A toy-aircraft brand sells through online shops and needs a radio-controlled ducted fan jet for new pilots, mostly teenagers flying in parks. It should look like a fast jet, roll off pavement on a nose wheel and two main wheels, and fly slowly enough to learn on. It will hit grass, trees and sometimes people, so it must survive crashes and have a soft front. Pilots steer in pitch, roll and yaw from the brand's existing 2.4 GHz transmitter, which is supplied separately.

Shops compare prices every season, so the brand reopens the factory price each year. Parcel rates fix the carton. The owner may finish the aircraft at home by hand, without tools, and must be able to change the battery and cut all power in the same way.

The maker moulds bead-foam toys and small plastics. Its foam tools open in one straight line, without side slides, and its foam mouldings are not cut afterwards. Assembly is bench work with glue.

| Need | Target or limit |
|---|---|
| Volume | 50,000 a year |
| Factory cost, without transmitter | US$13 at most |
| Carton space for the aircraft, partly dismantled | 430 × 360 × 95 mm |
| Flying mass | 125 g at most |
| Slowest flying speed | 7 m/s at most |
| Control | pitch, roll and yaw, up to 20 m/s |
| Powered flight | 4.8 min at least |
| Supply | 7.4 V pack, 40 W at most, three-pin XH balance plug for the brand's charger |
| Landing on one main wheel | 3.5 N upward |
| Bump at the nose wheel | 2 N, back and up at 45° |
| Battery cover | stays shut under a 5 N pull, opens by hand |
| Front of the aircraft | no hard parts in the first 75 mm |

# The design

**Slow flight in a fixed carton**

1. **Wing area.** At 125 g the jet weighs 1.23 N. To fly at 7 m/s with an assumed lift coefficient of 0.8 it needs 1.23 / (0.5 × 1.2 × 7² × 0.8) = 0.052 m². A blended delta of 325 mm span and 465 mm length has about 0.069 m², which brings the speed down to 6.1 m/s.

2. **What comes off.** A jet in one piece could be only 430 mm long, and with fins and wheels this one stands about 110 mm high. The owner therefore fits the nose, fins and legs. What remains is 412 × 325 × about 70 mm.

3. **Soft front.** The nose is a hollow silicone cap with a 1.1 mm wall on a foam spigot. A pointed foam nose would be stiffer, and its tip would soon be crushed. The first hard piece is the nose leg's socket, 90 mm from the tip.

**Thrust and yaw at the price**

4. **Two fans, no rudders.** One fan of equal swept area would need a 42 mm rotor, plus a rudder and a third servo for yaw. Two 30 mm rotors, 75 mm apart, steer by unequal speed: 0.5 N × 37.5 mm = 19 N·mm at most. They turn in opposite directions, so their torques cancel at equal speed.

5. **Motors.** Brushless motors would be more efficient, but need two three-phase controllers. The price decides for brushed 10 × 20 mm coreless motors, each driven by one transistor. For 0.5 N through 619 mm² of swept annulus, the air must leave at √(0.5 / (1.2 × 0.000619)) = 26 m/s. The rotor's 42 mm pitch at 49,000 rpm gives 34 m/s. The shaft delivers 0.0023 N·m × 5,130 rad/s = 11.8 W; the jet's ideal power is 0.5 × 26 / 2 = 6.5 W. The fan must therefore be 55% efficient, which is to be tested.

6. **Ducts without slides.** A closed duct cannot leave a straight-opening tool. I mould two open channels on a common web, and the airframe's belly closes them. Each passage runs from a trapezoid mouth through a round throat to a flat exit. The fan's ring lies half in each moulding, between shoulders. The cost is access: fans and servos are sealed in.

7. **Current.** Both fans at 2.1 A, with the electronics, draw about 4.4 A, but the battery's plug is rated at 3 A. The controller holds the 30 s mean to 3 A and allows up to 4.4 A for 10 s at take-off. That heats the plug like a steady 3.2 A, so the mean must come down or a stronger plug go in. It also caps fans and electronics at 35.5 W, to leave room for stalled servos. With a full pack that is 35.5 / 8.4 = 4.2 A, which costs up to 5% of the take-off thrust; from 8 V down the cap doesn't bite. There is no switch; pulling this plug stops everything.

**Control surfaces that cost no hinge**

8. **Elevons.** Separate elevons would need hinges and gluing. These are moulded with the wing and fold on a web 0.5 mm thick, between a groove above and a wider one below. At 23° the web strains by 0.5 × 0.405 / (2 × 1.4) = 7%, which expanded polypropylene (EPP) takes once and brittle polystyrene foam would not. That settles the bead. Whether beads fill so thin a web, and how often it folds, isn't shown; samples must set its thickness before tooling.

9. **Servo margin.** At 20 m/s the air's moment is about 240 Pa × 3,260 mm² × 34 mm × 0.34 (an assumed hinge-moment coefficient) = 9 N·mm; the web adds perhaps 3. A 2 g servo rated at 20 N·mm, with a 6 mm arm and an 11 mm horn, gives 20 × 11 / 6 = 37 N·mm at neutral and more toward both ends. Its ±45° moves the elevon 22° up and 23° down.

**A long body with a hole in its back**

10. **Bay and balance.** Motors sit far aft, so the 22 g battery lies forward, squeezed between foam ribs, with the control board behind it. I estimate balance at 270 mm from the tip and the neutral point at 287 mm.

11. **Belly strip.** The hatch opening removes the body's top for 118 mm. A 2 × 2 × 173 mm carbon rod in the keel spans that weakness.

12. **Hatch.** A tongue holds the rear, and a ball in a split collar the front. A small fin stands through the hatch for the fingers.

**Wheels held in soft foam**

13. **Legs.** All three are 1 mm spring wire, ending in a U-shaped clip that pushes into a plastic socket.
   - Main wheel: 3.5 N × 9.4 mm = 33 N·mm at the socket's mouth, or 33 / 0.098 = 335 MPa.
   - Nose wheel: 1.41 N × 49.5 mm = 70 N·mm, or 710 MPa; as the wheel swings back some 10 mm, the upward 1.41 N makes that 860 MPa. Spring-hard 301 carries both: 1 mm wire yields only above some 1,300 MPa. One coil lets the nose wheel give backward.

14. **Sockets.** Foam cannot hold wire, so each socket spreads its load: the main ones by a flange and a fence standing in the wing, the nose one by a 22 × 20 mm foot trapped between the body and a belly panel.

**Making**

- **Airframe, duct moulding, belly panel, fins, hatch:** EPP at 35 g/L, steam-moulded in two-part tools and not cut afterwards. Walls generally have 2° of draft, and lean 4° where tool halves shut on each other. Hollows core out the thickest places and leave about 5 mm.
- **Rotors, shrouds, fan guards, clevises, horns, retainers, servo arms, latch and catch seat:** injection-moulded PA6, for snaps and fast-turning blades.
- **Sockets, hubs, wheel caps:** injection-moulded ABS, which glues easily.
- **Legs and pushrods:** 301 wire from a wire former; pushrods also get a rolled thread.
- **Nose cap:** pressed silicone. **Tyres:** moulded EVA foam. **Board pad:** die-cut foam.
- **Control board:** two-layer FR4, with the 2.4 GHz radio; its link to the brand's transmitter is to be tested.
- **Bought:** motors, servos, battery, connectors, carbon rod, arm screws.

**Assembly and service**

1. Glue in the catch seat, sockets and belly panel.
2. Fit horns and retainers to the elevons.
3. Join pushrods, arms, clevises and servos; press and glue motors into shrouds, then press on rotors and glue on the guards.
4. With the airframe on its back, seat servos and fans. Their leads run through a 10 mm wide trench to the bay.
5. Fit the board and tie its supply leads down with hot-melt. Run everything, set the clevises for neutral and clip them to the horns. This is the last access to the fans.
6. Glue on the duct moulding, which closes the trench, then the belly strip. Glue the latch into the hatch, and fit tyres, hubs and caps to the legs.
7. The owner glues on fins and nose, clips in the legs, plugs in the battery and shuts the hatch.

Battery and legs change by hand. A dead motor or servo means cutting the duct moulding off.

**Check against the brief**

| Target | Verdict |
|---|---|
| 50,000 a year | Not shown: mould cycles and bench minutes must be worked out. Apart from the control board, every piece made here is moulded, wire-formed or die-cut |
| Cost | Not costed; a priced parts list must be set against US$13 and each year's reopening. Served by brushed motors, moulded-in hinges and fins without rudders |
| Carton | Met: 412 × 325 × about 70 mm; the loose pieces fit beside the forebody |
| Mass, 125 g | To be tested; estimate 111 g |
| 7 m/s | To be tested; 6.1 m/s at 125 g |
| Control to 20 m/s | Servo torque met: 12 N·mm needed, 37 available. To be tested: yaw, and how far the foam elevons twist toward their tips, as each is driven near its root |
| 4.8 min | Met: 80% of 0.35 Ah at 3 A lasts 5.6 min |
| 7.4 V, 40 W, XH plug | Voltage and plug met. Power met on paper, and still to be tested: uncapped, a full pack would give 4.4 A × 8.4 V = 37 W, and both servos stalling at once would add about 4 W, which makes 41 W. With the controller's cap it is 35.5 + 4 = 39.5 W, only 0.5 W under, so the cap must drop by any error beyond that |
| Main wheel, 3.5 N | Wire met; its seat in the foam to be tested |
| Nose wheel, 2 N | Wire met; its seat in the foam to be tested |
| Cover, 5 N | To be tested, with opening by hand; the catch's lips set both |
| Soft front, 75 mm | Met: 90 mm |
| Surviving crashes | Open: 3.1 J at 7 m/s, 25 J at 20 m/s; crash tests must show what to strengthen |
| Take-off roll | Open: the elevons must lift 1.23 N × 65 mm = 80 N·mm about the main wheels. Work out the speed; if too high, move the wheels forward |

**Weak spots still open**

- Mass hangs on the bead charge. The foam's volume is about 1.08 L, so 50 g/L would add 16 g and miss the limit.
- Full thrust lasts only seconds, because of the 3 A plug.
- The stability margin is an estimate until the first glides; if too small, the battery's pocket must move forward.

**A weak spot I don't accept**

The duct mouths are open, and the blades lie only some 65 mm in, where a finger would reach them; the battery must be unplugged before handling, but someone will forget. A guard therefore sits on each shroud's mouth, over 4 mm ahead of the blades. Its ring and five spokes leave openings of 6 mm, too fine for a finger, and cover about 13% of the swept annulus. From the exit the blades lie about 100 mm in, beyond a finger's reach. Before release for tooling, the guards must be proved with a test finger at mouth and exit, and their cost in thrust and mass must be measured; by volume the pair weighs 1 g.

design.py (build123d, millimetres) builds the pieces and their assembly, and ends with product, the parts list, where each made piece names the folder of its shop programs. Part 1 of 2:

FILE: design.py
"""Twin ducted-fan foam jet with elevons. The aircraft's own axes: x to the pilot's left, y aft from the nose tip, z up from the tip."""
import math
from bisect import bisect
from functools import cache

from build123d import *


# ---- Skin. Each table runs aft; its first column is y.
SPAN, LENGTH, NOSE_Y = 325, 465, 66
EDGE = [  # half-width, height of the edge, length of its rounding
    (66, 22, 2, 11), (110, 34.5, 2, 16), (160, 48.5, 2, 22), (210, 63, 1.8, 28), (238, 70.5, 1.3, 30), (254, 73.5, 0.9, 30),
    (272, 75, 0.3, 30), (286, 81.5, -0.3, 32), (307, 101, -1.1, 34), (343, 136, -2.5, 32), (366, 158.5, -3.4, 24),
    (384, 164.5, -3.6, 12), (410, 164.5, -3.6, 9), (470, 164.5, -3.6, 9)]
WING = [  # upper face at the root and at the tip, lower face at the root and at the tip
    (66, 5.5, 5.5, -1, -1), (130, 7, 6, -1, -2), (200, 8.8, 5, -1.2, -3), (280, 8.4, 2, -1.7, -4.5), (331, 7.8, 0.5, -2.9, -5.3),
    (372, 5.8, -0.9, -4.8, -5.6), (400, 3, -1.7, -6, -6), (424, 0.5, -2.5, -6.2, -5.8), (448, -1.4, -2.8, -4.7, -5.4), (470, -2, -3, -4.5, -5.4)]
SPINE = [  # height, half-width, and how hollow its flanks are
    (66, 22.5, 22, 1.4), (95, 27, 30, 1.6), (130, 30.2, 40, 1.75), (155, 30.6, 45, 1.85), (195, 28.5, 47, 2), (226, 25.5, 48, 2),
    (257, 22, 44, 2), (290, 19, 35, 2), (332, 15, 28, 2), (380, 10, 26, 2), (428, 4.5, 28, 2), (470, 0, 34, 2)]
KEEL = [  # depth, half-width, and how hollow its flanks are
    (66, -10.4, 22, 1.4), (120, -11.7, 36, 1.9), (200, -12.7, 42, 2), (293, -13.8, 47, 2), (384, -14.5, 58, 2), (470, -11.3, 68, 2)]
HUMP = [  # height over the wing and half-width of the hump over each duct
    (66, 0, 9), (246, 0, 10), (262, 4.2, 14), (280, 7.6, 19), (313, 10.2, 23), (340, 11, 24), (368, 10, 24), (398, 7.6, 23),
    (420, 5, 21), (440, 1.8, 19), (456, 0, 18), (470, 0, 18)]
HUMP_X, ROOT_X = 44.5, 65
SKIN_STATIONS, SKIN_POINTS = 41, 24
TIP_TRAIL_Y, ROOT_TRAIL_Y, TAIL_HALF, TAIL_R = 423.5, 448, 9, 20
TAIL_RAKE = 18  # under its thin edge the tail leans forward, and overhangs the exits
DRAFT, FINE_DRAFT = 2, 0.6  # on foam and on plastics
SHUT_DRAFT, SLIM_SHUT_DRAFT = 4, 3  # where the mould's halves shut on each other, and where there is little room for that
GLUE, PRESS = 0.05, 0.04  # the glue line; how tight a plug sits in its socket
GATE_RELIEF = (0.9, 3)  # a notch in the foam for the stub of a plastic piece's gate

# ---- Nose cap: y, and the size of its section there
NOSE = [(0, 0.03), (0.5, 0.07), (1.5, 0.1), (3, 0.125), (24, 0.43), (45, 0.72), (NOSE_Y, 1)]
NOSE_WALL, SPIGOT_Y, NOSE_HOLLOW_Y = 1.1, 53, 6  # the cap's hollow

# ---- Ducts
FAN_X, FAN_Z = 37.5, -13
DUCT_OUT_X, DUCT_IN_X, DUCT_R = 67.5, 7, 6  # walls at z = 0
DUCT_FLOOR = [(240, -32.8), (365, -32.8), (428, -30.8), (475, -27.2)]  # under the fan's axis; it rises to the exit
DUCT_OUT_LEAN, DUCT_IN_LEAN, DUCT_FLOOR_LEAN, DUCT_TAPER = 4, 18, 4.3, 0.7
MOUTH_Y, MOUTH_RAKE, MOUTH_SKEW = 274, 38, 12.5
CHANNEL = [  # inner and outer wall at the fan's height, their leans, floor, its lean, corner radius
    (250, 16.5, 61.4, 18, 4, -27.8, 4.3, 2), (299, 16.5, 61.2, 18, 4, -27.8, 4.3, 2.2), (337, 22, 53, 2, 2, -28.5, 0, 14.6),
    (346, 22, 53, 2, 2, -28.5, 0, 14.6), (362, 22, 52, 2, 2, -28.5, 0, 14.4), (378, 22, 52.2, 2, 2, -28.5, 0, 14.4),
    (428, 16.5, 59.6, 18, 4, -26, 4.3, 2.6), (470, 16.5, 59.2, 18, 4, -22.8, 4.3, 2.5)]
VAULT = [(250, -14, 4), (290, -14, 11), (337, -14, 16.5), (378, -14, 16.5), (410, -16, 12), (440, -19, 9), (470, -22, 5)]  # spring line and rise of the roof
SADDLE_X, SADDLE_Y, SADDLE_RAMP = 60.5, (332, 378), 31  # the airframe comes down to the fan's axis here
WEB_HALF, WEB_Y, WEB_TOP_Z, WEB_CROWN_R, WEB_GAP = 14, (258, 470), -7.5, 50, 0.1
TRENCH_HALF, TRENCH_TOP, MOTOR_GROOVE_Y = 5, 1, 376
FOAM_WALL = 5  # what stays over the hollows that core out the thickest foam
NOSE_HOLLOW, SPINE_HOLLOW = (13, 114, 135), (10.5, 274, 425)  # half-width, front and rear end; the belly panel and the web close them

# ---- Fans; z runs aft from the shroud's mouth
SHROUD_Y, SHROUD_LENGTH, SHROUD_D, THROAT_D = 338, 18, 33.4, 31
STRUTS, STRUT_WALL, STRUT_CHORD = 4, 0.9, 5
LUG_REACH, LUG_LENGTH, LUG_WALL = 18.5, 3, 1.5
MOTOR_D, MOTOR_LENGTH, SHAFT_D, SHAFT_OUT = 10, 20, 1, 5.2  # 1020 coreless motor
KNURL_D, KNURL_TEETH, KNURL_LENGTH = 1.1, 10, 4  # on the shaft's end
MOTOR_AT, TUBE_D, TUBE_LENGTH, TUBE_LIP = 13, 12.1, 8, 1  # a short seat leaves most of the can in the airstream
MOTOR_RIBS, RIB_WIDTH, MOTOR_PRESS, MOTOR_PLAY = 8, 0.8, 0.2, 0.2  # crush ribs centre the can, and epoxy between them locks it
ROTOR_D, BLADES, BLADE_PITCH = 30, 6, 42
BLADE_WALL, BLADE_EDGE = 0.9, 0.68  # the edges are blunt enough to fill
BLADE = [(4, 3.6), (6.8, 4.9), (9.6, 5.4), (12.4, 4.9), (15.2, 3.5)]  # radius, and width seen from the front
HUB_D, HUB_LENGTH, SPINNER, ROTOR_GAP, BOSS_D = 10.6, 7, 2.6, 0.5, 3  # the hub's depth and inside
GUARD_DEPTH, GUARD_WALL, GUARD_SPOKES, GUARD_RING_R, GUARD_HUB_R = 2, 0.8, 5, 9.1, 1.6  # its openings are 6 mm wide, too fine for a finger

# ---- Fins, in their own plane: aft, and up from the root's leading edge
FIN_X, FIN_Y, FIN_Z, FIN_LEAN = 45, 344, 18.5, 10
FIN_TIP, FIN_TRAIL, FIN_HEEL = ((59, 37.5), (95, 39)), (112, -11.5), (96, -16.5)
FIN_THICK, FIN_TIP_THICK, FIN_EDGE = 6, 4.4, 3
FIN_SLOT, FIN_TAB_DEPTH = (4, 74), 7  # the tab's depth

# ---- Bay, hatch and catch
HATCH_HALF, HATCH_Y, HATCH_R, HATCH_GAP, LEDGE_Z, BAY_FLOOR_Z = 23.8, (141, 259.2), 4.5, 0.3, 12.5, -4
HATCH_TOP_Z, PANEL_LOW_Z, DUCT_TOP_Z = 34, -15, 2  # where their blanks start, before the skin trims them
BATTERY_BAY, BOARD_BAY, RIB_GAP, RIB_Z = (15.5, 156.5, 206), (14.5, 210.5, 257.5), 6.5, 9.6
GRIP_RIB, GRIP_RIB_PITCH, GRIP_SQUEEZE = 8, 22, 1.2  # ribs that wedge the battery in its pocket
BATTERY_STOP_X, BATTERY_PLAY = 9.2, 0.5  # a stop behind each of its rear corners
VENT_X, VENT_D, VENT_DEPTH = 14, 6, 0.4  # the round marks of the mould's vents, beside the catch seat
FILL_Y, FILL_Z, FILL_D = 59, 18, 3  # the fill gun's dimple in the nose spigot
TONGUE_HALF, TONGUE_LENGTH, TONGUE_THICK = 6, 5, 3
LATCH_Y, SEAT_SIZE, SEAT_Z, WALL = 149, (14, 10), 9, 1.1
BALL_D, NECK_D, NECK_ROOT_R, COLLAR_HEIGHT, COLLAR_WALL, COLLAR_SLIT, BARB = 3.2, 2.2, 0.8, 8, 1.3, 1, 0.3  # the ball and the lips
GRIP_THICK, GRIP_Y, GRIP_TOP = 1.4, (-0.5, 6.5), 35
LATCH_PLATE, LATCH_Z = (6, 13), 18

# ---- Electrics
BATTERY, BATTERY_Y = (24, 42, 12), 178.3
BOARD, BOARD_Y, BOARD_R, PAD, PAD_R = (24, 38, 1), 236, 1, (22, 26, 2), 1  # the pad under the board
POWER_PADS, AERIAL_PAD = [(-2, -17.2), (2, -17.2)], (-10.3, 16.3)  # places on the board
POWER_HOLE, AERIAL_HOLE, POWER_LEAD_D = 1.1, 0.7, 1.6  # the leads are 22 AWG
ANCHOR, ANCHOR_Y = (7.2, 7, 7), 217  # the bead of hot-melt round them
FAN_SOCKETS, FAN_SOCKET = [(7.5, -16), (-7.5, -16)], dict(size=(7.5, 3.8, 6), mated=8.1, pins=2, pitch=2.5, hole=1, offset=0.3)  # JST EH
SERVO_SOCKETS, SERVO_SOCKET = [(7.7, 15.2), (0.9, 15.2)], dict(size=(5.5, 3.2, 4.2), mated=5.7, pins=3, pitch=1.25, hole=0.5, offset=-0.45)  # Molex PicoBlade
POWER_PLUG, POWER_SOCKET, POWER_AT, POWER_IN = (5.3, 14, 2.9), (7.4, 18, 4.6), (10.3, 209), 6  # JST RCY
BALANCE_PLUG, BALANCE_Y = (9.8, 4.1, 7.7), 209  # JST XH

# ---- Belly
PANEL_HALF, PANEL_Y, PANEL_R, PANEL_TAB, PANEL_TOP_Z, PANEL_GAP = 18.2, (87.8, 138.2), 9, (7.2, 145.2), -1, 0.25
STRIP_Y, STRIP = (120, 293), (2, 2)

# ---- Elevons and their links, from the hinge in the pushrod's plane: x outboard along the hinge, y aft, z up
HINGE_X, HINGE_Y, HINGE_Z, HINGE_SWEEP = 80.5, 404.5, -3.3, 4.5
HINGE_WEB = 0.5  # the elevon folds on this much of the wing's own foam
HINGE_GAP, HINGE_GROOVE, HINGE_LAND, HINGE_BEVEL = 1.4, 7, 2, 22  # the floor and the flanks of the groove above, and of that below
SLIT_X, SLIT, SLIT_Y = 66.3, 1.5, 401.5
SERVO_Y, SERVO_Z, SERVO_THROW, ELEVON_THROW = -39.5, -1.9, 45, (-23.2, 22.3)
SERVO, SERVO_TOWER, SERVO_EARS, EAR_HOLES = (17.2, 16.1, 8.3), 3, 22.5, 19.5  # 2 g micro servo
SERVO_FACE_X, SPLINE_D, SPLINE_TEETH, SPLINE_LENGTH, ARM_HUB_D, SCREW_D, SCREW_LENGTH = -4.3, 3, 12, 1.8, 5.2, 1.4, 4  # spline and screw
ARM_R, HORN_R, LEVER_WALL, ROD_D, ROD_HOLE, ROD_LEAD_IN, ROD_BEND_R = 6, 11, 1.2, 0.8, 0.9, 0.3, 1.6
ROD_TAIL = 0.8  # the Z-bend's tail is short, so that it passes the servo's gear tower with the elevon fully up
CLEVIS_FORK, CLEVIS_BARREL, CLEVIS_HEIGHT, CLEVIS_NOSE, CLEVIS_CHEEK = 8.5, 3.5, 3, 2.4, 1
CLEVIS_PIN, CLEVIS_PLAY, CLEVIS_ROOT_R, CLEVIS_PILOT = 1.2, 0.1, 0.3, 0.7  # the rod forms its own thread in the barrel's pilot hole
ROD_THREAD_D, ROD_PITCH, ROD_THREAD = 0.9, 0.225, 8  # ISO 1501 miniature thread S0.9, rolled up from the wire
ROD_TRIM = 2  # the rod stands this far into the fork; as much each way sets the elevon by 10 degrees
HORN_FOOT, HORN_FOOT_Z, PEG_Y, RETAINER, RETAINER_Z = (4.5, 12, 19), -2.9, 8, (6, 6.4, 1.4), 4.1
PEG, PEG_PLAY, PEG_BARB, PEG_SLIT, PEG_SLIT_Z = (2.4, 3.8), 0.2, 0.45, 1, -1.2  # two barbed prongs

# ---- Landing gear
WIRE_D, WIRE_BEND_R, EYE_R, COIL_R, COIL_PITCH = 1, 2, 1.5, 3, 1.2
CLIP_WIDTH, CLIP_DEPTH, CLIP_PLAY, CLIP_OPEN, CLIP_SPRING = 8, 9.5, 0.3, 3, 5  # its free side sits open by the first angle, and springs on by the second
SOCKET_LENGTH, SOCKET_FLANGE, POCKET_THICK, NOSE_COLLAR = 11.5, 17, 1.4, (6.4, 14, 9)
FENCE_HEIGHT, FENCE_WALL, NOSE_FOOT, FOOT_FILLET = 5.5, 1.3, (22, 20), 0.55  # what anchors the main sockets and the nose socket in the foam
CATCH_WIDTH, CATCH_SLIT, CATCH_Z, CATCH_ROOM = 3.6, 1, (1.8, 9.5), 0.8  # a spring tongue in each socket, and the room behind it
NIB_WIDTH, NIB_TIP_X, NIB_Z, NIB_RAMPS = 2, 0.05, (8.1, 8.5), (15, 30)  # its nib, ramped for the way in and the way out
MAIN_SOCKET, NOSE_SOCKET = (86.5, 331, -4.3), (0, 100, PANEL_TOP_Z)  # the middle of each mouth
MAIN_AXLE_Z, NOSE_AXLE_Z, MAIN_LEAN, NOSE_LEAN, COIL_Z = -44.5, -50.5, 3, 4, -21
TYRE_D, TYRE_WIDTH, TYRE_EDGE, FLANGE_D, WHEEL_WIDTH = 21, 5.6, 2.2, 8.4, 6.6
BARREL_D, TYRE_PRESS, WHEEL_BORE = 6, 0.1, 1.2
CAP_D, CAP_COLLAR, CAP_LENGTH, CAP_DEPTH, END_PLAY = 3, 0.3, 4.2, 3.2, 0.3  # the cap's bore

SERVO_BACK_X, SERVO_DECK_X = SERVO_FACE_X - SERVO[0], SERVO_FACE_X - SERVO_TOWER
SERVO_ENDS = (SERVO_Y + SERVO[2] / 2 - SERVO[1], SERVO_Y + SERVO[2] / 2)
SERVO_TOP_Z, EAR_X, LEVER_X = SERVO_Z + SERVO[2] / 2, SERVO_DECK_X - 2.5, -ROD_BEND_R - LEVER_WALL / 2
POCKET_WIDTH, LEG_Y = CLIP_WIDTH + WIRE_D + CLIP_PLAY + 0.16, (CLIP_WIDTH + CLIP_PLAY) / 2  # at the mouth; the leg behind the socket's middle
SOCKET_THICK, SOCKET_WIDTH, CATCH_WINDOW = POCKET_THICK + 2 * WALL, POCKET_WIDTH + 2 * WALL, CATCH_WIDTH + 2 * CATCH_SLIT
ROD_RISE = ARM_R - SERVO_Z - HORN_R
ROD_LENGTH = math.hypot(SERVO_Y, ROD_RISE)
ROD_END = ROD_LENGTH - CLEVIS_FORK + ROD_TRIM
BOARD_Z, BATTERY_TOP_Z, POWER_Z = BAY_FLOOR_Z + PAD[2], BAY_FLOOR_Z + BATTERY[2], RIB_Z + POWER_SOCKET[2] / 2


# ======== Helpers
def tan(degrees):
    return math.tan(math.radians(degrees))


def sin(degrees):
    return math.sin(math.radians(degrees))


def cos(degrees):
    return math.cos(math.radians(degrees))


def along(rows, y):
    """A table's columns at y, on smooth curves that never overshoot its rows."""
    k = min(max(bisect([r[0] for r in rows], y) - 1, 0), len(rows) - 2)
    step = rows[k + 1][0] - rows[k][0]
    t, values = (y - rows[k][0]) / step, []
    for c in range(1, len(rows[0])):
        rates = [(b[c] - a[c]) / (b[0] - a[0]) for a, b in zip(rows, rows[1:])]
        slopes = [rates[0], *(2 * p * q / (p + q) if p * q > 0 else 0 for p, q in zip(rates, rates[1:])), rates[-1]]
        values.append((1 + 2 * t) * (1 - t) ** 2 * rows[k][c] + t * (1 - t) ** 2 * step * slopes[k]
                      + t * t * (3 - 2 * t) * rows[k + 1][c] + t * t * (t - 1) * step * slopes[k + 1])
    return values


def stations(first, last, count):
    return [first + (last - first) * k / (count - 1) for k in range(count)]


def about(middle, size):
    return middle - size / 2, middle + size / 2


def block(xs, ys, zs, radius=0, draft=DRAFT):
    """A block or a pocket with draft: full size at the first z, narrowing toward the second."""
    with BuildPart() as body:
        with BuildSketch(Plane.XY.offset(zs[0])) as outline, Locations((sum(xs) / 2, sum(ys) / 2)):
            Rectangle(abs(xs[1] - xs[0]), abs(ys[1] - ys[0]))
            if radius:
                fillet(outline.vertices(), radius)
        extrude(amount=zs[1] - zs[0], taper=draft)
    return body.part


def fan_frame(side=1):
    return Plane((side * FAN_X, SHROUD_Y, FAN_Z), x_dir=(1, 0, 0), z_dir=(0, 1, 0))


def link_frame(side=1):
    return Pos(side * HINGE_X, HINGE_Y, HINGE_Z) * Rot(0, 0, -side * HINGE_SWEEP)


def fin_frame(side=1):
    return Plane((side * FIN_X, FIN_Y, FIN_Z), x_dir=(0, 1, 0), z_dir=(cos(FIN_LEAN), 0, side * sin(FIN_LEAN)))


def strip_frame():
    """On the keel line at the belly strip's front end, y along it."""
    front, rear = (along(KEEL, y)[0] for y in STRIP_Y)
    return Pos(0, STRIP_Y[0], front) * Rot(math.degrees(math.atan2(rear - front, STRIP_Y[1] - STRIP_Y[0])), 0, 0)


# ======== The skin. Symmetric foam pieces are built as their left half, then mirrored.
def half_section(y, count=SKIN_POINTS):
    """Points of the station y from the spine round the edge to the keel: a wing with a rounded edge, a spine, a hump and a keel."""
    half, edge, run = along(EDGE, y)
    wing, (hump, hump_half), inner = along(WING, y), along(HUMP, y), min(half, 100)
    outer = [max(2 * k / count - 1, 0) for k in range(count + 1)]
    xs = [inner * sin(90 * k / count) + (half - inner) * (1 - (1 - t) ** 3 * (1 + 3 * t)) for k, t in enumerate(outer)]
    points = []
    for root, tip, (crest, reach, hollow), swell, row in ((*wing[:2], along(SPINE, y), hump, xs), (*wing[2:], along(KEEL, y), 0, xs[-2::-1])):
        for x in row:
            outboard = (x - ROOT_X + math.hypot(x - ROOT_X, 10)) / 2 / (SPAN / 2 - ROOT_X)
            rounding = math.sqrt(max(1 - max(1 - (half - x) / run, 0) ** 2, 0))
            ridge = max(cos(90 * min(x / min(reach, half), 1)), 0) ** hollow
            bulge = max(1 - abs((x - HUMP_X) / hump_half) ** 3, 0) ** 2
            points.append(Vector(x, y, edge + (root + (tip - root) * outboard - edge) * rounding + (crest - root) * ridge + swell * bulge))
    return points


@cache
def half_skin():
    """A loft through all stations; each is level at the spine and the keel, so that the halves meet smoothly."""
    wires = []
    for y in stations(NOSE_Y, LENGTH + 2, SKIN_STATIONS):
        points = half_section(y)
        level = Vector(points[1].X, 0, 0)
        wires.append(Wire([Edge.make_spline(points, [level, -level], parameters=list(range(len(points))), scale=False), Edge.make_line(points[-1], points[0])]))
    return Solid.make_loft(wires)


def nose_body(ys, inset=0):
    """The skin's front section, lofted toward the tip and set in by a wall."""
    (half, edge, _), points, wires = along(EDGE, NOSE_Y), half_section(NOSE_Y, 10), []
    for y in ys:
        size, curves = along(NOSE, y)[0], []
        for face in (points[:11], points[:9:-1]):
            wide, high = size - 1.3 * inset / half, size - inset / abs(face[0].Z - edge)
            row = [Vector(s * p.X * wide, y, edge * size + (p.Z - edge) * high) for s, run in ((-1, face[:0:-1]), (1, face)) for p in run]
            rise = Vector(0, 0, row[1].Z - row[0].Z)
            curves.append(Edge.make_spline(row, [rise, -rise], parameters=list(range(len(row))), scale=False))
        wires.append(Wire(curves))
    return Solid.make_loft(wires)


@cache
def plan_outline():
    """The clipped tips and the trailing edge, which ends in a short flat."""
    side = [(SPAN / 2 + 0.4, 0), (SPAN / 2 + 0.4, TIP_TRAIL_Y + 0.4), (SLIT_X, ROOT_TRAIL_Y + 0.4), (TAIL_HALF, LENGTH + 0.3)]
    with BuildSketch() as outline:
        Polygon(*side, *[(-x, y) for x, y in side[::-1]], align=None)
        fillet(outline.vertices().group_by(Axis.Y)[-1], TAIL_R)
    return outline.sketch


@cache
def planform():
    """What trims the tips and the trailing edge."""
    with BuildPart() as plan:
        extrude(plan_outline().moved(Pos(0, 0, 8)), amount=-50, taper=DRAFT)
        extrude(plan.faces().sort_by(Axis.Z)[-1], amount=30)
    return plan.part


@cache
def tail_rake():
    """What is cut away under the tail between the elevons, from the hinge's level down."""
    down = Vector(0, -tan(TAIL_RAKE), -1)
    with BuildPart() as rake:
        with BuildSketch():
            with Locations((0, SLIT_Y)):
                Rectangle(2 * SLIT_X + 0.6, LENGTH - SLIT_Y + 30, align=(Align.CENTER, Align.MIN))
            add(plan_outline(), mode=Mode.SUBTRACT)
        extrude(amount=50 * down.length, dir=down)
    return rake.part.moved(Pos(0, -0.4, HINGE_Z) * Pos(down * -10))


@cache
def vault():
    """The roof of the air passage, scooped up into the hump."""
    arches = []
    for y in stations(VAULT[0][0], VAULT[-1][0], 18):
        (inner, outer, *_), (spring, rise) = along(CHANNEL, y), along(VAULT, y)
        arch = [Vector((inner + outer) / 2 + (outer - inner) / 2 * cos(a), y, spring + rise * sin(a)) for a in stations(0, 180, 9)]
        legs = [arch[-1], Vector(inner - 0.5, y, spring - 12), Vector(outer + 0.5, y, spring - 12), arch[0]]
        up = Vector(0, 0, rise * math.pi / 8)
        arches.append(Wire([Edge.make_spline(arch, [up, -up], parameters=list(range(9)), scale=False), *(Edge.make_line(a, b) for a, b in zip(legs, legs[1:]))]))
    return Solid.make_loft(arches)


def trough(y, inner, outer, lean_in, lean_out, floor, lean, radius, top):
    """A duct's section at y: two leaning walls and a sloping floor, with round corners between them."""
    low = [floor + (x - FAN_X) * tan(lean) for x in (inner, outer)]
    corners = [(inner - (z - FAN_Z) * tan(lean_in), y, z) for z in (top, low[0])] + [(outer + (z - FAN_Z) * tan(lean_out), y, z) for z in (low[1], top)]
    face = Face(Wire.make_polygon(corners))
    return face.fillet_2d(radius, face.vertices().sort_by(Axis.Z)[:2]).outer_wire()


@cache
def channel():
    """The air passage in the duct moulding: a trapezoid mouth, a round throat, and a flat exit of the fan's swept area."""
    return Solid.make_loft([trough(y, *along(CHANNEL, y), 6) for y in stations(CHANNEL[0][0], CHANNEL[-1][0], 18)])


def hollow(half, front, rear, floor):
    """Cores out the foam from below, under an arched roof that follows the spine."""
    arches = []
    for y in stations(front, rear, 5):
        skin = half_section(y)[:SKIN_POINTS]
        crown, eaves = (min(skin, key=lambda p: abs(p.X - x)).Z - FOAM_WALL for x in (0, half))
        feet, heads = ([Vector(s * x, y, z) for s in (-1, 1)] for x, z in ((half, floor), (half - (eaves - floor) * tan(DRAFT), eaves)))
        arches.append(Wire([Edge.make_line(*feet), Edge.make_line(feet[1], heads[1]), Edge.make_three_point_arc(heads[1], (0, y, crown), heads[0]), Edge.make_line(heads[0], feet[0])]))
    with BuildPart() as room:
        add(Solid.make_loft(arches))
        add(block(about(0, 4 * half), (front + 0.2, rear - 0.2), (floor - 1, HATCH_TOP_Z)), mode=Mode.INTERSECT)
    return room.part


def saddle():
    """The block that carries the upper half of the fan's seat, and locates the duct moulding."""
    rims = [(SADDLE_X, SADDLE_Y[0], SADDLE_Y[1], FAN_Z), (SADDLE_X + 0.7, SADDLE_Y[0] - SADDLE_RAMP, SADDLE_Y[1] + SADDLE_RAMP, 0)]
    return Solid.make_loft([Wire.make_polygon([(WEB_HALF - 4, a, z), (x, a, z), (x, b, z), (WEB_HALF - 4, b, z)]) for x, a, b, z in rims], ruled=True)


def web_outline(gap=0):
    return block(about(0, 2 * (WEB_HALF + 0.3 - gap)), (WEB_Y[0] - 0.6 + gap, WEB_Y[1] + 0.1), (-17, WEB_TOP_Z), 1.2 - gap)


def fan_seat():
    """For the shroud and the guard on its mouth."""
    return Solid.make_cylinder(SHROUD_D / 2 + GLUE, GUARD_DEPTH + SHROUD_LENGTH + 0.2, fan_frame().offset(-GUARD_DEPTH - 0.1))


def strip_groove():
    return block(about(0, STRIP[0] + 0.5), (-0.3, STRIP_Y[1] - STRIP_Y[0] + 0.3), (-2, STRIP[1] + 0.2)).moved(strip_frame())


def hatch_outline(gap=0):
    return block(about(0, 2 * (HATCH_HALF - gap)), (HATCH_Y[0] + gap, HATCH_Y[1] - gap), (HATCH_TOP_Z, LEDGE_Z), HATCH_R - gap, SHUT_DRAFT)


def panel_outline(gap=0):
    with BuildPart() as body:
        add(block(about(0, 2 * (PANEL_HALF - gap)), (PANEL_Y[0] + gap, PANEL_Y[1] - gap), (PANEL_LOW_Z, PANEL_TOP_Z), PANEL_R - gap, SHUT_DRAFT))
        add(block(about(0, 2 * (PANEL_TAB[0] - gap)), (PANEL_Y[1] - 5, PANEL_TAB[1] - gap), (PANEL_LOW_Z, PANEL_TOP_Z), 2.5 - gap, SHUT_DRAFT))
    return body.part


def servo_fairing():
    """The blister that runs up to the servo from ahead and behind."""
    rims = [(-6, SERVO_ENDS[0] - 5, SERVO_ENDS[1] + 5, SERVO_Z - SERVO[2] / 2), (-4.5, SERVO_ENDS[0] - 18, SERVO_ENDS[1] + 22, 1.5)]
    wires, wall = [], DUCT_OUT_X - 0.8
    for x, a, b, z in rims:
        front, rear = ((link_frame() * Pos(x, y, z)).position for y in (a, b))
        wires.append(Wire.make_polygon([(wall, front.Y, front.Z), front, rear, (wall, rear.Y, rear.Z)]))
    return Solid.make_loft(wires, ruled=True)


def fin_root(u):
    """The height of the fin's root line, u behind its leading edge."""
    return FIN_HEEL[1] * u / FIN_HEEL[0]


def fin_tab(grow=0, rise=0):
    """The fin's tab, or with room added its slot: upright, so that the airframe's mould draws it."""
    rims = []
    for lift, narrow in ((-FIN_TAB_DEPTH - grow, 0.3), (0.5 + rise, -rise * tan(DRAFT))):
        ends = []
        for u, half, out in ((FIN_SLOT[0] + narrow * 4, FIN_EDGE / 2 + 0.2, -1), (FIN_SLOT[1] - narrow, FIN_THICK / 2 - 0.3, 1)):
            at = fin_frame().from_local_coords((u, fin_root(u), 0))
            ends.append([at + (s * (half - narrow + grow), out * grow, lift) for s in (-1, 1)])
        rims.append(Wire.make_polygon([*ends[0], *ends[1][::-1]]))
    return Solid.make_loft(rims, ruled=True)


@cache
def bay():
    """The hatch's ledge, and the pockets for catch seat, battery and board with two ribs between them. Only its left half is used."""
    ribs, top, grips = (BATTERY_BAY[2] - 3, BOARD_BAY[1] + 3), LEDGE_Z + 1, (BAY_FLOOR_Z - 1, BATTERY_TOP_Z - 1)
    with BuildPart() as room:
        add(hatch_outline())
        add(block(about(0, SEAT_SIZE[0] + 0.5), about(LATCH_Y, SEAT_SIZE[1] + 0.5), (top, SEAT_Z)))
        add(block(about(SEAT_SIZE[0] / 2, 2 * GATE_RELIEF[0]), about(LATCH_Y, GATE_RELIEF[1]), (top, SEAT_Z - GATE_RELIEF[0])))
        add(block(about(0, 2 * BATTERY_BAY[0]), BATTERY_BAY[1:], (top, BAY_FLOOR_Z), 1.5))
        add(block(about(0, 2 * BOARD_BAY[0]), BOARD_BAY[1:], (top, BAY_FLOOR_Z), 2, SHUT_DRAFT))
        add(block(about(0, 2 * RIB_GAP), ribs, (top, BAY_FLOOR_Z)))
        add(block(about(0, 2 * BOARD_BAY[0] - 0.6), ribs, (top, RIB_Z)))
        with Locations((VENT_X, LATCH_Y, LEDGE_Z)):
            Cylinder(VENT_D / 2, 2 * VENT_DEPTH)
        with Locations(*[(0, y) for y in about(BATTERY_Y, GRIP_RIB_PITCH)]):
            add(block((BATTERY[0] / 2 - GRIP_SQUEEZE, BATTERY_BAY[0] + 2), about(0, GRIP_RIB), grips, draft=1), mode=Mode.SUBTRACT)
        add(block((BATTERY_STOP_X, BATTERY_BAY[0] + 2), (BATTERY_Y + BATTERY[1] / 2 + BATTERY_PLAY, BATTERY_BAY[2] + 1), grips, draft=1), mode=Mode.SUBTRACT)
    return room.part


def tunnel():
    """The trench's mouth in the bay's rear wall; it also takes the hatch's tongue."""
    return block(about(0, 2 * TONGUE_HALF + 4), (BOARD_BAY[2] - 2, HATCH_Y[1] + 10), (BAY_FLOOR_Z, LEDGE_Z + TONGUE_THICK + 0.1), draft=1)


@cache
def underside_pockets():
    """What the airframe leaves free from below, along its middle."""
    nx, ny, nz = NOSE_SOCKET
    end = SHROUD_Y + SHROUD_LENGTH
    with BuildPart() as room:
        # Cable trench, closed by the duct moulding's web
        add([web_outline(), tunnel()])
        add(block(about(0, 2 * TONGUE_HALF + 4.6), (WEB_Y[0] - 0.1, HATCH_Y[1] + 10.3), (WEB_TOP_Z - 1, BAY_FLOOR_Z)))
        add(block(about(0, 2 * TRENCH_HALF), (HATCH_Y[1] + 5, MOTOR_GROOVE_Y + 3), (WEB_TOP_Z - 1, TRENCH_TOP + 1)))
        # Fan seat, and the grooves over it to the servo and behind it to the motor
        add(fan_seat())
        add(block((-1, FAN_X + 22), (end - LUG_LENGTH - 1.2, end + 0.8), (-16, TRENCH_TOP)))
        add(Solid.make_cylinder(LUG_REACH + 0.8, LUG_LENGTH, fan_frame().offset(SHROUD_LENGTH - LUG_LENGTH - 0.3)))
        with BuildSketch(Plane.XZ.offset(-MOTOR_GROOVE_Y)):
            Polygon((-1, -16), (26, -16), (26, -12), (WEB_HALF + 1, -2), (-1, -2), align=None)
        extrude(amount=1.5, both=True)
        add([hollow(*SPINE_HOLLOW, WEB_TOP_Z - 1), hollow(*NOSE_HOLLOW, PANEL_TOP_Z - 1)])
        # Belly panel, nose gear socket, belly strip
        add(panel_outline())
        add(block(about(nx, NOSE_FOOT[0] + 0.5), about(ny, NOSE_FOOT[1] + 0.5), (nz - 1, nz + WALL), 2))
        add(block(about(nx + NOSE_FOOT[0] / 2, 2 * GATE_RELIEF[0]), about(ny, GATE_RELIEF[1]), (nz - 1, nz + WALL + 0.3)))
        add(block(about(nx, SOCKET_THICK + 2.4), about(ny, SOCKET_WIDTH + 2.4), (nz + WALL - 0.3, nz + WALL + 1), draft=45))
        add(block(about(nx, SOCKET_THICK + 0.4), about(ny, SOCKET_WIDTH + 0.4), (nz, nz + SOCKET_LENGTH + GLUE), draft=1))
        add(block(about(nx, SOCKET_THICK + 2 * CATCH_ROOM), about(ny, CATCH_WINDOW), (nz, nz + SOCKET_LENGTH - 1), draft=1))
        add(strip_groove())
    return room.part


@cache
def hinge_grooves():
    """A fine groove from above and a wider one from below, from root to tip. The web between them is the hinge."""
    deep = 7
    with BuildPart() as grooves:
        with BuildSketch(Plane.YZ.offset(SLIT_X - HINGE_X)):
            for side, floor, flank in ((1, HINGE_GAP, HINGE_GROOVE), (-1, HINGE_LAND, HINGE_BEVEL)):
                wall = [(side * floor / 2, side * HINGE_WEB / 2), (side * (floor / 2 + deep * tan(flank)), side * (HINGE_WEB / 2 + deep))]
                Polygon(*wall, *[(-y, z) for y, z in wall[::-1]], align=None)
        extrude(amount=SPAN / 2 - SLIT_X + 5)
    return grooves.part


@cache
def link_pockets():
    """For the servo with its ears and arm, the horn's peg and its retainer. Away from the duct's wall, the servo's pocket opens as a funnel."""
    with BuildPart() as room:
        add(block((SERVO_BACK_X - 0.25, SERVO_DECK_X + 0.3), (SERVO_ENDS[0] - 0.25, SERVO_ENDS[1] + 0.25), (-11, SERVO_TOP_Z), draft=1))
        add(block((SERVO_BACK_X + 4, SERVO_DECK_X + 0.8), (SERVO_ENDS[0] - 0.75, SERVO_ENDS[1] + 0.75), (-11, SERVO_TOP_Z), draft=3))
        add(block(about(EAR_X, 2.2), about(sum(SERVO_ENDS) / 2, SERVO_EARS + 1.2), (-11, SERVO_TOP_Z)))
        add(block((SERVO_DECK_X - 1, 3), (SERVO_ENDS[0] + 2, SERVO_Y + 7.5), (-11, SERVO_TOP_Z), 1))
        add(block(about(0, PEG[0] + 0.8), about(PEG_Y, PEG[1] + 1.3), (-4, 7)))
        add(block(about(0, RETAINER[0] + 0.6), about(PEG_Y, RETAINER[1] + 0.6), (8, RETAINER_Z), 1))
    return room.part


def gear_seat():
    """A recess for a main socket's flange, slots for its fence, and room for its tongue to spring."""
    mx, my, mz = MAIN_SOCKET
    xs, flange = about(mx - SOCKET_LENGTH / 2, SOCKET_LENGTH + 0.4), mz + SOCKET_THICK / 2
    slots = (flange - 0.5, flange + FENCE_HEIGHT + GLUE)
    with BuildPart() as room:
        add(block(about(sum(xs) / 2, SOCKET_LENGTH + 0.8), about(my, SOCKET_FLANGE + 0.8), (-6, flange)))
        for y in about(my, SOCKET_FLANGE - FENCE_WALL):
            add(block(xs, about(y, FENCE_WALL + 0.3), slots, draft=1))
        add(block((mx - WALL - 0.3, mx + 0.15), about(my, SOCKET_FLANGE), slots, draft=1))
        add(block((xs[0] + 1, mx - WALL / 2), about(my, CATCH_WINDOW), (slots[0], flange + CATCH_ROOM)))
    return room.part


@cache
def wing_pockets():
    """The fin's slot, the gear socket's seat, the slit at the elevon's root, the hinge and the link's pockets."""
    with BuildPart() as room:
        add([fin_tab(0.1, 6), gear_seat()])
        add(block(about(SLIT_X, SLIT + 0.4), (SLIT_Y, LENGTH), (6, -9), draft=1))
        add([*hinge_grooves().moved(link_frame()).solids(), *link_pockets().moved(link_frame()).solids()])
    return room.part


# ======== Foam pieces and the nose
@cache
def left_half():
    with BuildPart() as half:
        add([half_skin(), saddle(), servo_fairing()])
        add(planform(), mode=Mode.INTERSECT)
        add([vault(), bay()], mode=Mode.SUBTRACT)
        add([*underside_pockets().solids(), *wing_pockets().solids()], mode=Mode.SUBTRACT)
        add(tail_rake(), mode=Mode.SUBTRACT)
    return half.part


def spigot():
    return nose_body(stations(SPIGOT_Y, NOSE_Y, 3), NOSE_WALL + GLUE)


@cache
def make_airframe():
    """Body, wings and elevons in one moulding."""
    with BuildPart() as airframe:
        add(left_half())
        mirror(about=Plane.YZ)
        add(spigot())
        with Locations((0, FILL_Y, FILL_Z)):
            Cone(FILL_D / 2 - 0.2, FILL_D / 2 + 0.2, FILL_D + 1, align=(Align.CENTER, Align.CENTER, Align.MIN), mode=Mode.SUBTRACT)
    return airframe.part


def duct_blank(outline):
    """The outside of one duct, and half the web within its outline."""
    outlines, crowns = [], []
    for y in stations(DUCT_FLOOR[0][0], DUCT_FLOOR[-1][0], 12):
        inner, outer = DUCT_IN_X - FAN_Z * tan(DUCT_IN_LEAN), DUCT_OUT_X + FAN_Z * tan(DUCT_OUT_LEAN) - (y - MOUTH_Y) * tan(DUCT_TAPER)
        outlines.append(trough(y, inner, outer, DUCT_IN_LEAN, DUCT_OUT_LEAN, *along(DUCT_FLOOR, y), DUCT_FLOOR_LEAN, DUCT_R, DUCT_TOP_Z))
        crowns.append(Wire.make_circle(WEB_CROWN_R, Plane((0, y, along(KEEL, y)[0] + WEB_CROWN_R), x_dir=(0, 0, 1), z_dir=(0, 1, 0))))
    with BuildPart() as web:
        add(outline)
        add(Solid.make_loft(crowns), mode=Mode.INTERSECT)
        split(bisect_by=Plane.YZ)
    with BuildPart() as duct:
        add(Solid.make_loft(outlines))
        # The raked mouth and the raked exit
        split(bisect_by=Plane((DUCT_OUT_X, MOUTH_Y, 0), z_dir=(-tan(MOUTH_SKEW), 1, tan(MOUTH_RAKE))))
        add(web.part)
        add([tail_rake(), strip_groove()], mode=Mode.SUBTRACT)
    return duct.part


@cache
def duct_half():
    notch = block((SERVO_BACK_X, SERVO_DECK_X + 2), (SERVO_ENDS[0] - 0.4, SERVO_ENDS[1] + 0.4), (5, SERVO_Z - SERVO[2] / 2)).moved(link_frame())
    with BuildPart() as belly:
        add([half_skin(), saddle()])
        add(web_outline(), mode=Mode.SUBTRACT)
    with BuildPart() as half:
        add(duct_blank(web_outline(WEB_GAP)))
        split(bisect_by=Plane((0, MOUTH_Y, 0), z_dir=(0, -tan(1.2), -1)))
        add([channel(), fan_seat(), notch], mode=Mode.SUBTRACT)
        add(belly.part.moved(Pos(0, 0, -GLUE)), mode=Mode.SUBTRACT)
    return half.part


@cache
def make_duct_moulding():
    """Two open channels on a web; the airframe's belly closes them."""
    with BuildPart() as ducts:
        add(duct_half())
        mirror(about=Plane.YZ)
    return ducts.part


def hatch_tongue(top):
    """It widens upward like the hatch's sides, here as far as top."""
    grow = (top - LEDGE_Z) * tan(SHUT_DRAFT)
    return block(about(0, 2 * (TONGUE_HALF + grow)), (HATCH_Y[1] - 6 - grow, HATCH_Y[1] + TONGUE_LENGTH + grow), (top, LEDGE_Z), 2 + grow, SHUT_DRAFT)


def latch_slot():
    """The latch slides in from the front: a recess for its plate and a slit for its grip."""
    with BuildPart() as room:
        add(block(about(0, LATCH_PLATE[0] + 0.6), (HATCH_Y[0] - 2, LATCH_Y + LATCH_PLATE[1] / 2 + 0.3 + GATE_RELIEF[0]), (LEDGE_Z, LATCH_Z + WALL)))
        add(block(about(0, GRIP_THICK + 0.3), (HATCH_Y[0] - 1.5, LATCH_Y + GRIP_Y[1] + 0.15), (LATCH_Z, 33), draft=FINE_DRAFT))
    return room.part


@cache
def make_hatch():
    with BuildPart() as hatch:
        add(hatch_outline(HATCH_GAP))
        add(hatch_tongue(LEDGE_Z + TONGUE_THICK))
        # A stop just above the battery, and room for the plugs and leads
        add(block(about(0, 20), about(BATTERY_BAY[1] + 4, 5), (LEDGE_Z, BATTERY_TOP_Z + 0.8), 1.5))
        add(block(about(0, 2 * BATTERY_BAY[0]), (BATTERY_BAY[1] + 10, BOARD_Y + 2), (LEDGE_Z, LEDGE_Z + 3.5), 4), mode=Mode.SUBTRACT)
        add(latch_slot(), mode=Mode.SUBTRACT)
        add(half_skin(), mode=Mode.INTERSECT)
        mirror(about=Plane.YZ)
    return hatch.part


def socket_window():
    """The nose socket's collar stands in it."""
    return block(about(NOSE_SOCKET[0], NOSE_COLLAR[0] + 1.4), about(NOSE_SOCKET[1], NOSE_COLLAR[1] + 1.4), (PANEL_TOP_Z, -14), draft=SHUT_DRAFT)


@cache
def make_belly_panel():
    with BuildPart() as panel:
        add(panel_outline(PANEL_GAP))
        add([socket_window(), strip_groove()], mode=Mode.SUBTRACT)
        add(half_skin(), mode=Mode.INTERSECT)
        mirror(about=Plane.YZ)
    return panel.part


def fin_section(lead, trail, thick):
    """A thin symmetric section from a round leading edge to a blunt trailing edge."""
    lead, trail, r = Vector(*lead), Vector(*trail), FIN_EDGE / 2
    way, across = (trail - lead).normalized(), Vector(0, 0, 1)
    flanks = [[lead + way * r + across * s * r, (lead + trail) / 2 + across * s * thick / 2, trail + across * s * r] for s in (1, -1)]
    return Wire([Edge.make_three_point_arc(*flanks[0]), Edge.make_line(flanks[0][2], flanks[1][2]),
                 Edge.make_three_point_arc(*flanks[1][::-1]), Edge.make_three_point_arc(flanks[1][0], lead, flanks[0][0])])


@cache
def make_left_fin():
    reach = FIN_TRAIL[0] + 3
    with BuildPart() as fin:
        add(Solid.make_loft([fin_section((0, 0), (reach, fin_root(reach)), FIN_THICK), fin_section(*FIN_TIP, FIN_TIP_THICK)], ruled=True))
        # The heel rises clear of the tail
        with BuildSketch(), Locations(Pos(*FIN_HEEL) * Rot(0, 0, math.degrees(math.atan2(FIN_TRAIL[1] - FIN_HEEL[1], FIN_TRAIL[0] - FIN_HEEL[0])))):
            Rectangle(50, 20, align=(Align.CENTER, Align.MAX))
        extrude(amount=FIN_THICK, both=True, mode=Mode.SUBTRACT)
        add(fin_tab().transform_shape(fin_frame().forward_transform))
    return fin.part


@cache
def make_right_fin():
    with BuildPart() as fin:
        add(make_left_fin())
        mirror(about=Plane.XY, mode=Mode.REPLACE)
    return fin.part


@cache
def make_nose_cap():
    with BuildPart() as cap:
        add(nose_body(stations(NOSE[3][0], NOSE_Y, 5)))
        add(nose_body([y for y, _ in NOSE[:4]]))
        add(nose_body(stations(NOSE_HOLLOW_Y, NOSE_Y + 2, 5), NOSE_WALL), mode=Mode.SUBTRACT)
    return cap.part


@cache
def make_belly_strip():
    with BuildPart() as strip:
        Box(STRIP[0], STRIP_Y[1] - STRIP_Y[0], STRIP[1], align=(Align.CENTER, Align.MIN, Align.MIN))
    return strip.part


# ======== Hatch catch
SEAT_BORE_R, LIP_R, LIP_Z = BALL_D / 2 + 0.1, BALL_D / 2 - BARB, COLLAR_HEIGHT - 1.2
SEAT_FLARE = (LIP_Z - 0.5) * tan(SLIM_SHUT_DRAFT)
SEAT_BORE = [(SEAT_BORE_R + SEAT_FLARE, 0), (SEAT_BORE_R, LIP_Z - 0.5), (LIP_R, LIP_Z), (LIP_R, LIP_Z + 0.3)]
BALL_Z = SEAT_Z + LIP_Z - math.sqrt((BALL_D / 2) ** 2 - LIP_R ** 2)


@cache
def make_catch_seat():
    """A plate with a collar of four spring fingers, whose lips close over the latch's ball."""
    outside = SEAT_BORE_R + COLLAR_WALL
    with BuildPart() as seat:
        add(block(about(0, SEAT_SIZE[0]), about(0, SEAT_SIZE[1]), (0, WALL), 0.5, FINE_DRAFT))
        Cylinder(outside, 2 * COLLAR_HEIGHT, mode=Mode.SUBTRACT)
        with BuildSketch(Plane.XZ):
            Polygon((outside + SEAT_FLARE, 0), (outside, COLLAR_HEIGHT), (SEAT_BORE_R + 0.05, COLLAR_HEIGHT), *SEAT_BORE[::-1], align=None)
        revolve(axis=Axis.Z)
        fillet(seat.faces().filter_by(Plane.XY).sort_by(Axis.Z)[1].inner_wires()[0].edges(), 0.4)
        with BuildSketch(Plane.XY.offset(COLLAR_HEIGHT)):
            Rectangle(2 * outside + 2, COLLAR_SLIT + 0.15)
        slit = extrude(amount=WALL - COLLAR_HEIGHT, taper=FINE_DRAFT, mode=Mode.SUBTRACT)
        add(slit.rotate(Axis.Z, 90), mode=Mode.SUBTRACT)
    return seat.part


@cache
def make_hatch_latch():
    """A grip that stands through the hatch, a plate under it, and a ball stud."""
    with BuildPart() as latch:
        Box(*LATCH_PLATE, WALL, align=(Align.CENTER, Align.CENTER, Align.MIN))
        with BuildSketch(Plane.YZ) as grip:
            with Locations((GRIP_Y[0], WALL)):
                Rectangle(GRIP_Y[1] - GRIP_Y[0], GRIP_TOP - LATCH_Z - WALL, align=Align.MIN)
            fillet(grip.vertices().group_by(Axis.Y)[-1], 1.5)
        extrude(amount=GRIP_THICK / 2, both=True)
        Cylinder(NECK_D / 2, LATCH_Z - BALL_Z, align=(Align.CENTER, Align.CENTER, Align.MAX))
        fillet(latch.edges().filter_by(GeomType.CIRCLE).group_by(Axis.Z)[1], NECK_ROOT_R)
        with Locations((0, 0, BALL_Z - LATCH_Z)):
            Sphere(BALL_D / 2)
    return latch.part

# ======== Fans
@cache
def make_fan_shroud():
    """A ring with two lugs, and four struts that carry the motor's tube."""
    lean, nose, end, bore = SHROUD_LENGTH * tan(FINE_DRAFT), MOTOR_AT - TUBE_LIP, MOTOR_AT + TUBE_LENGTH, (MOTOR_D + MOTOR_PLAY) / 2
    slim = TUBE_D / 2 - (end - SHROUD_LENGTH) * tan(FINE_DRAFT)
    with BuildPart() as shroud:
        with BuildSketch(Plane.XZ):
            Polygon((THROAT_D / 2 + lean / 2, 0.3), (THROAT_D / 2 + lean / 2 + 0.3, 0), (SHROUD_D / 2 - lean, 0), (SHROUD_D / 2, SHROUD_LENGTH),
                    (THROAT_D / 2 - lean / 2, SHROUD_LENGTH), align=None)
            Polygon((BOSS_D / 2 + 0.7, nose), (slim - 0.4, nose), (slim, nose + 0.4), (TUBE_D / 2, SHROUD_LENGTH), (slim, end),
                    (bore + TUBE_LENGTH * tan(FINE_DRAFT), end), (bore, MOTOR_AT), (BOSS_D / 2 + 0.8, MOTOR_AT), align=None)
        revolve(axis=Axis.Z)
        with BuildPart(mode=Mode.PRIVATE) as rib:
            crest = (MOTOR_D - MOTOR_PRESS) / 2
            with BuildSketch(Plane.XZ):
                Polygon((crest, MOTOR_AT), (bore + 0.2, MOTOR_AT), (bore + 0.2, end - 0.2), (crest, end - 1.5), align=None)
            extrude(amount=RIB_WIDTH / 2, both=True)
        with PolarLocations(0, MOTOR_RIBS, 180 / MOTOR_RIBS):
            add(rib.part)
        with BuildSketch(Plane.XY.offset(SHROUD_LENGTH)), PolarLocations((TUBE_D + THROAT_D) / 4, STRUTS):
            Rectangle((THROAT_D - TUBE_D) / 2 + 0.8, STRUT_WALL)
        extrude(amount=-STRUT_CHORD, taper=1)
        with BuildSketch(Plane.XY.offset(SHROUD_LENGTH)), Locations(*[(s * (LUG_REACH + THROAT_D / 2 + 0.5) / 2, -LUG_WALL / 2) for s in (1, -1)]):
            Rectangle(LUG_REACH - THROAT_D / 2 - 0.5, LUG_WALL)
        extrude(amount=-LUG_LENGTH, taper=FINE_DRAFT)
    return shroud.part


@cache
def make_fan_guard():
    """Keeps fingers off the rotor: a rim on the shroud's mouth, a ring and spokes. Its rear face lies at z = 0."""
    lean, half = GUARD_DEPTH * tan(FINE_DRAFT), GUARD_WALL / 2
    with BuildPart() as guard:
        with BuildSketch(Plane.XZ):
            for inner, outer in ((THROAT_D / 2, SHROUD_D / 2), (GUARD_RING_R - half, GUARD_RING_R + half)):
                Polygon((inner, 0), (outer, 0), (outer - lean, -GUARD_DEPTH), (inner + lean, -GUARD_DEPTH), align=None)
            Polygon((0, 0), (GUARD_HUB_R, 0), (GUARD_HUB_R - lean, -GUARD_DEPTH), (0, -GUARD_DEPTH), align=None)
        revolve(axis=Axis.Z)
        with BuildSketch(), PolarLocations((GUARD_HUB_R + THROAT_D / 2) / 2, GUARD_SPOKES):
            Rectangle(THROAT_D / 2 - GUARD_HUB_R + 0.8, GUARD_WALL)
        extrude(amount=0.2 - GUARD_DEPTH, taper=FINE_DRAFT)
    return guard.part


def blade_lines(hand):
    """At each radius the middle of the blade and half its chord; the pitch is constant."""
    return [(Vector(r, 0, -HUB_LENGTH / 2), Vector(0, width / 2, hand * width / 2 * BLADE_PITCH / (2 * math.pi * r))) for r, width in BLADE]


def blade(hand):
    """A leaf-shaped blade, cambered toward the front."""
    sections = []
    for middle, chord in blade_lines(hand):
        deep = Vector(0, 0, chord.length / chord.Y / 2)
        flanks = [[middle - chord + deep * s * BLADE_EDGE, middle + deep * (s * BLADE_WALL - 0.3), middle + chord + deep * s * BLADE_EDGE] for s in (1, -1)]
        sections.append(Wire([Edge.make_spline(flanks[0]), Edge.make_line(flanks[0][2], flanks[1][2]),
                              Edge.make_spline(flanks[1][::-1]), Edge.make_line(flanks[1][0], flanks[0][0])]))
    return Solid.make_loft(sections)


def rotor(hand):
    """z runs aft from the hub's rear face. The hub is a cup with a spinner, and a boss that is pressed onto the shaft's knurl."""
    r, back, depth = HUB_D / 2, ROTOR_GAP + TUBE_LIP - 0.5, SHAFT_OUT - ROTOR_GAP - TUBE_LIP
    with BuildPart() as fan:
        with PolarLocations(0, BLADES):
            add(blade(hand))
        Cylinder(ROTOR_D / 2, 4 * HUB_LENGTH, mode=Mode.INTERSECT)
        Cylinder(r - 0.5, 4 * HUB_LENGTH, mode=Mode.SUBTRACT)
        with BuildSketch(Plane.XZ):
            with BuildLine():
                bore = SHAFT_D / 2
                Polyline((0, -HUB_LENGTH - SPINNER), (0, -depth), (bore, -depth), (bore, back - 0.3), (bore + 0.3, back), (BOSS_D / 2, back),
                         (BOSS_D / 2 + 0.1, -HUB_LENGTH - 0.8), (r - 1.15, -HUB_LENGTH + 0.5), (r - 1.05, 0), (r, 0), (r - 0.08, -HUB_LENGTH))
                RadiusArc((r - 0.08, -HUB_LENGTH), (0, -HUB_LENGTH - SPINNER), HUB_D * 0.7)
            make_face()
        revolve(axis=Axis.Z)
    return fan.part


@cache
def make_right_rotor():
    return rotor(1)


@cache
def make_left_rotor():
    return rotor(-1)


@cache
def make_motor_can():
    with BuildPart() as can:
        Cylinder(MOTOR_D / 2, MOTOR_LENGTH, align=(Align.CENTER, Align.CENTER, Align.MIN))
        chamfer(can.edges().filter_by(GeomType.CIRCLE), 0.3)
        Cylinder(SHAFT_D / 2 + 0.02, MOTOR_LENGTH - 2, align=(Align.CENTER, Align.CENTER, Align.MIN), mode=Mode.SUBTRACT)
    return can.part


def serration(crest_d, root_d, teeth):
    """The outline of a knurl or a spline."""
    corners = [((crest_d, root_d)[k % 2] / 2, 180 * k / teeth) for k in range(2 * teeth)]
    return [(r * cos(a), r * sin(a)) for r, a in corners]


@cache
def make_motor_shaft():
    with BuildPart() as shaft:
        with Locations((0, 0, -SHAFT_OUT)):
            Cylinder(SHAFT_D / 2, SHAFT_OUT + MOTOR_LENGTH - 2.1, align=(Align.CENTER, Align.CENTER, Align.MIN))
        with BuildSketch(Plane.XY.offset(0.5 - SHAFT_OUT)):
            Polygon(*serration(KNURL_D, SHAFT_D - 0.1, KNURL_TEETH), align=None)
        extrude(amount=KNURL_LENGTH)
    return shaft.part


# ======== Bent wire
def walk(start, heading, toward, moves):
    """The centre line that a wire former's moves give: ("FEED", length), ("TURN", angle), ("BEND", angle, radius, pitch, spring)."""
    at, heading, toward, edges = Vector(start), Vector(heading), Vector(toward), []
    for word, *sizes in moves:
        side = heading.cross(toward)
        if word == "FEED":
            edges.append(Edge.make_line(at, at + heading * sizes[0]))
        elif word == "TURN":
            toward = toward * cos(sizes[0]) + side * sin(sizes[0])
        elif len(sizes) > 2 and sizes[2]:
            _, radius, pitch = sizes
            axis = side * math.copysign(2 * math.pi * radius, pitch) + heading * abs(pitch)
            coil = Edge.make_helix(abs(pitch), abs(pitch), radius, lefthand=pitch < 0)
            edges.append(coil.moved(Plane(at + toward * radius, x_dir=-toward, z_dir=axis).location))
        else:
            angle, radius = sizes[:2]
            edges.append(Edge.make_three_point_arc(*(at + heading * radius * sin(a) + toward * radius * (1 - cos(a)) for a in (0, angle / 2, angle))))
            heading, toward = heading * cos(angle) + toward * sin(angle), toward * cos(angle) - heading * sin(angle)
        at = edges[-1] @ 1 if edges else at
    return Wire(edges)


def bent_wire(diameter, start, heading, toward, moves):
    path = walk(start, heading, toward, moves)
    with BuildPart() as wire:
        with BuildSketch(Plane(start, z_dir=heading)):
            Circle(diameter / 2)
        sweep(path=path)
    return wire.part


def pushrod_form():
    """A Z-bend through the servo's arm at y = 0, and a straight run to the thread for the clevis."""
    bend = ("BEND", 90, ROD_BEND_R)
    moves = [("FEED", ROD_TAIL), bend, ("FEED", LEVER_WALL), ("TURN", 180), bend, ("FEED", ROD_END - ROD_BEND_R)]
    return ROD_D, (2 * LEVER_X, -ROD_BEND_R - ROD_TAIL, 0), (0, 1, 0), (1, 0, 0), moves


AXLE = WHEEL_WIDTH + END_PLAY + CAP_DEPTH
MAIN_RUN = (MAIN_SOCKET[2] - MAIN_AXLE_Z - 2 * WIRE_BEND_R * (1 - sin(MAIN_LEAN))) / cos(MAIN_LEAN)
MAIN_AXLE_X = 0.2 + 2 * WIRE_BEND_R * cos(MAIN_LEAN) + MAIN_RUN * sin(MAIN_LEAN)  # where the axle is straight, from the socket's mouth
KINK_R, KINK_RUN, EYE = 20, 2, [("BEND", 180, EYE_R), ("FEED", 0.3), ("BEND", 90, EYE_R)]
NOSE_RUN = (COIL_Z - NOSE_AXLE_Z - KINK_RUN - KINK_R * sin(NOSE_LEAN) - WIRE_BEND_R * (1 + sin(NOSE_LEAN))) / cos(NOSE_LEAN)
NOSE_AXLE_X = WIRE_BEND_R * cos(NOSE_LEAN) - NOSE_RUN * sin(NOSE_LEAN) - KINK_R * (1 - cos(NOSE_LEAN)) - COIL_PITCH


def spring_clip(into, out):
    """A U whose free side is bent open, so that it presses in the socket."""
    return [("FEED", into + CLIP_DEPTH - WIRE_BEND_R), ("BEND", 90, WIRE_BEND_R), ("FEED", CLIP_WIDTH - 2 * WIRE_BEND_R),
            ("BEND", 90 - CLIP_OPEN, WIRE_BEND_R, 0, -CLIP_SPRING), ("FEED", CLIP_DEPTH - WIRE_BEND_R + out)]


def main_leg_form(side):
    """From the axle's tip up to the clip and its eye; the origin is the socket's mouth."""
    knee = ("BEND", 90 - MAIN_LEAN, WIRE_BEND_R)
    moves = [("FEED", AXLE), knee, ("FEED", MAIN_RUN), ("TURN", 180), knee, ("TURN", side * 90), *spring_clip(0.2, EYE_R + 1.7),
             ("TURN", -side * 90), *EYE]
    return WIRE_D, (side * (MAIN_AXLE_X + AXLE), LEG_Y, MAIN_AXLE_Z - MAIN_SOCKET[2]), (-side, 0, 0), (0, 0, 1), moves


def nose_leg_form():
    """From the axle's tip up through one spring coil to the clip and its eye."""
    moves = [("FEED", AXLE), ("BEND", 90 + NOSE_LEAN, WIRE_BEND_R), ("FEED", NOSE_RUN), ("TURN", 180), ("BEND", NOSE_LEAN, KINK_R), ("FEED", KINK_RUN),
             ("TURN", -90), ("BEND", 360, COIL_R, -COIL_PITCH), ("TURN", 180), *spring_clip(NOSE_SOCKET[2] - COIL_Z - 0.1, NOSE_COLLAR[2] + 4), ("TURN", 180), *EYE]
    return WIRE_D, (NOSE_AXLE_X + AXLE, LEG_Y, NOSE_AXLE_Z - NOSE_SOCKET[2]), (-1, 0, 0), (0, 0, 1), moves


@cache
def make_pushrod():
    with BuildPart() as rod:
        add(bent_wire(*pushrod_form()))
        with BuildSketch(Plane.XZ.offset(-ROD_END)):
            Circle(ROD_THREAD_D / 2)
        extrude(amount=ROD_THREAD)
    return rod.part


@cache
def make_left_leg():
    return bent_wire(*main_leg_form(1))


@cache
def make_right_leg():
    return bent_wire(*main_leg_form(-1))


@cache
def make_nose_leg():
    return bent_wire(*nose_leg_form())


# ======== Servos and links; z runs outboard along the servo's axis from its face, y aft
def spline_outline(play=0):
    return serration(SPLINE_D + play, SPLINE_D - 0.4 + play, SPLINE_TEETH)


@cache
def make_servo_case():
    middle, deep, thick = (SERVO[2] - SERVO[1]) / 2, SERVO[0] - SERVO_TOWER, SERVO[2]
    with BuildPart() as case:
        with BuildSketch(Plane.XY.offset(-SERVO_TOWER)), Locations((0, middle)):
            RectangleRounded(thick, SERVO[1], 0.5)
        extrude(amount=-deep)
        # Gear tower, and the step over the idler
        with BuildSketch():
            Circle(thick / 2 - 0.6)
        extrude(amount=-SERVO_TOWER)
        with BuildSketch(Plane.XY.offset(-1.2)), Locations((0, -thick / 2)):
            SlotOverall(thick, 4.6, rotation=90)
        extrude(amount=1.2 - SERVO_TOWER)
        # Ears
        with BuildSketch(Plane.XY.offset(EAR_X - SERVO_FACE_X)), Locations((0, middle)):
            RectangleRounded(thick - 1, SERVO_EARS, 1)
            with GridLocations(0, EAR_HOLES, 1, 2):
                Circle(0.7, mode=Mode.SUBTRACT)
        extrude(amount=0.5, both=True)
        Cylinder(SPLINE_D / 2 + 0.05, 5, align=(Align.CENTER, Align.CENTER, Align.MAX), mode=Mode.SUBTRACT)
    return case.part


@cache
def make_servo_output():
    with BuildPart() as output:
        Cylinder(SPLINE_D / 2, 4.9, align=(Align.CENTER, Align.CENTER, Align.MAX))
        with BuildSketch():
            Polygon(*spline_outline(), align=None)
        extrude(amount=SPLINE_LENGTH)
        with Locations((0, 0, SPLINE_LENGTH)):
            Hole(0.5, SCREW_LENGTH)
    return output.part


ARM_FACE = LEVER_X + LEVER_WALL / 2 - SERVO_FACE_X


def hole_rims(lever, diameter):
    """Both mouths are chamfered, to lead the Z-bend or the clevis's pin in."""
    return lever.edges().filter_by(GeomType.CIRCLE).filter_by(lambda rim: abs(rim.length - math.pi * diameter) < 0.01)
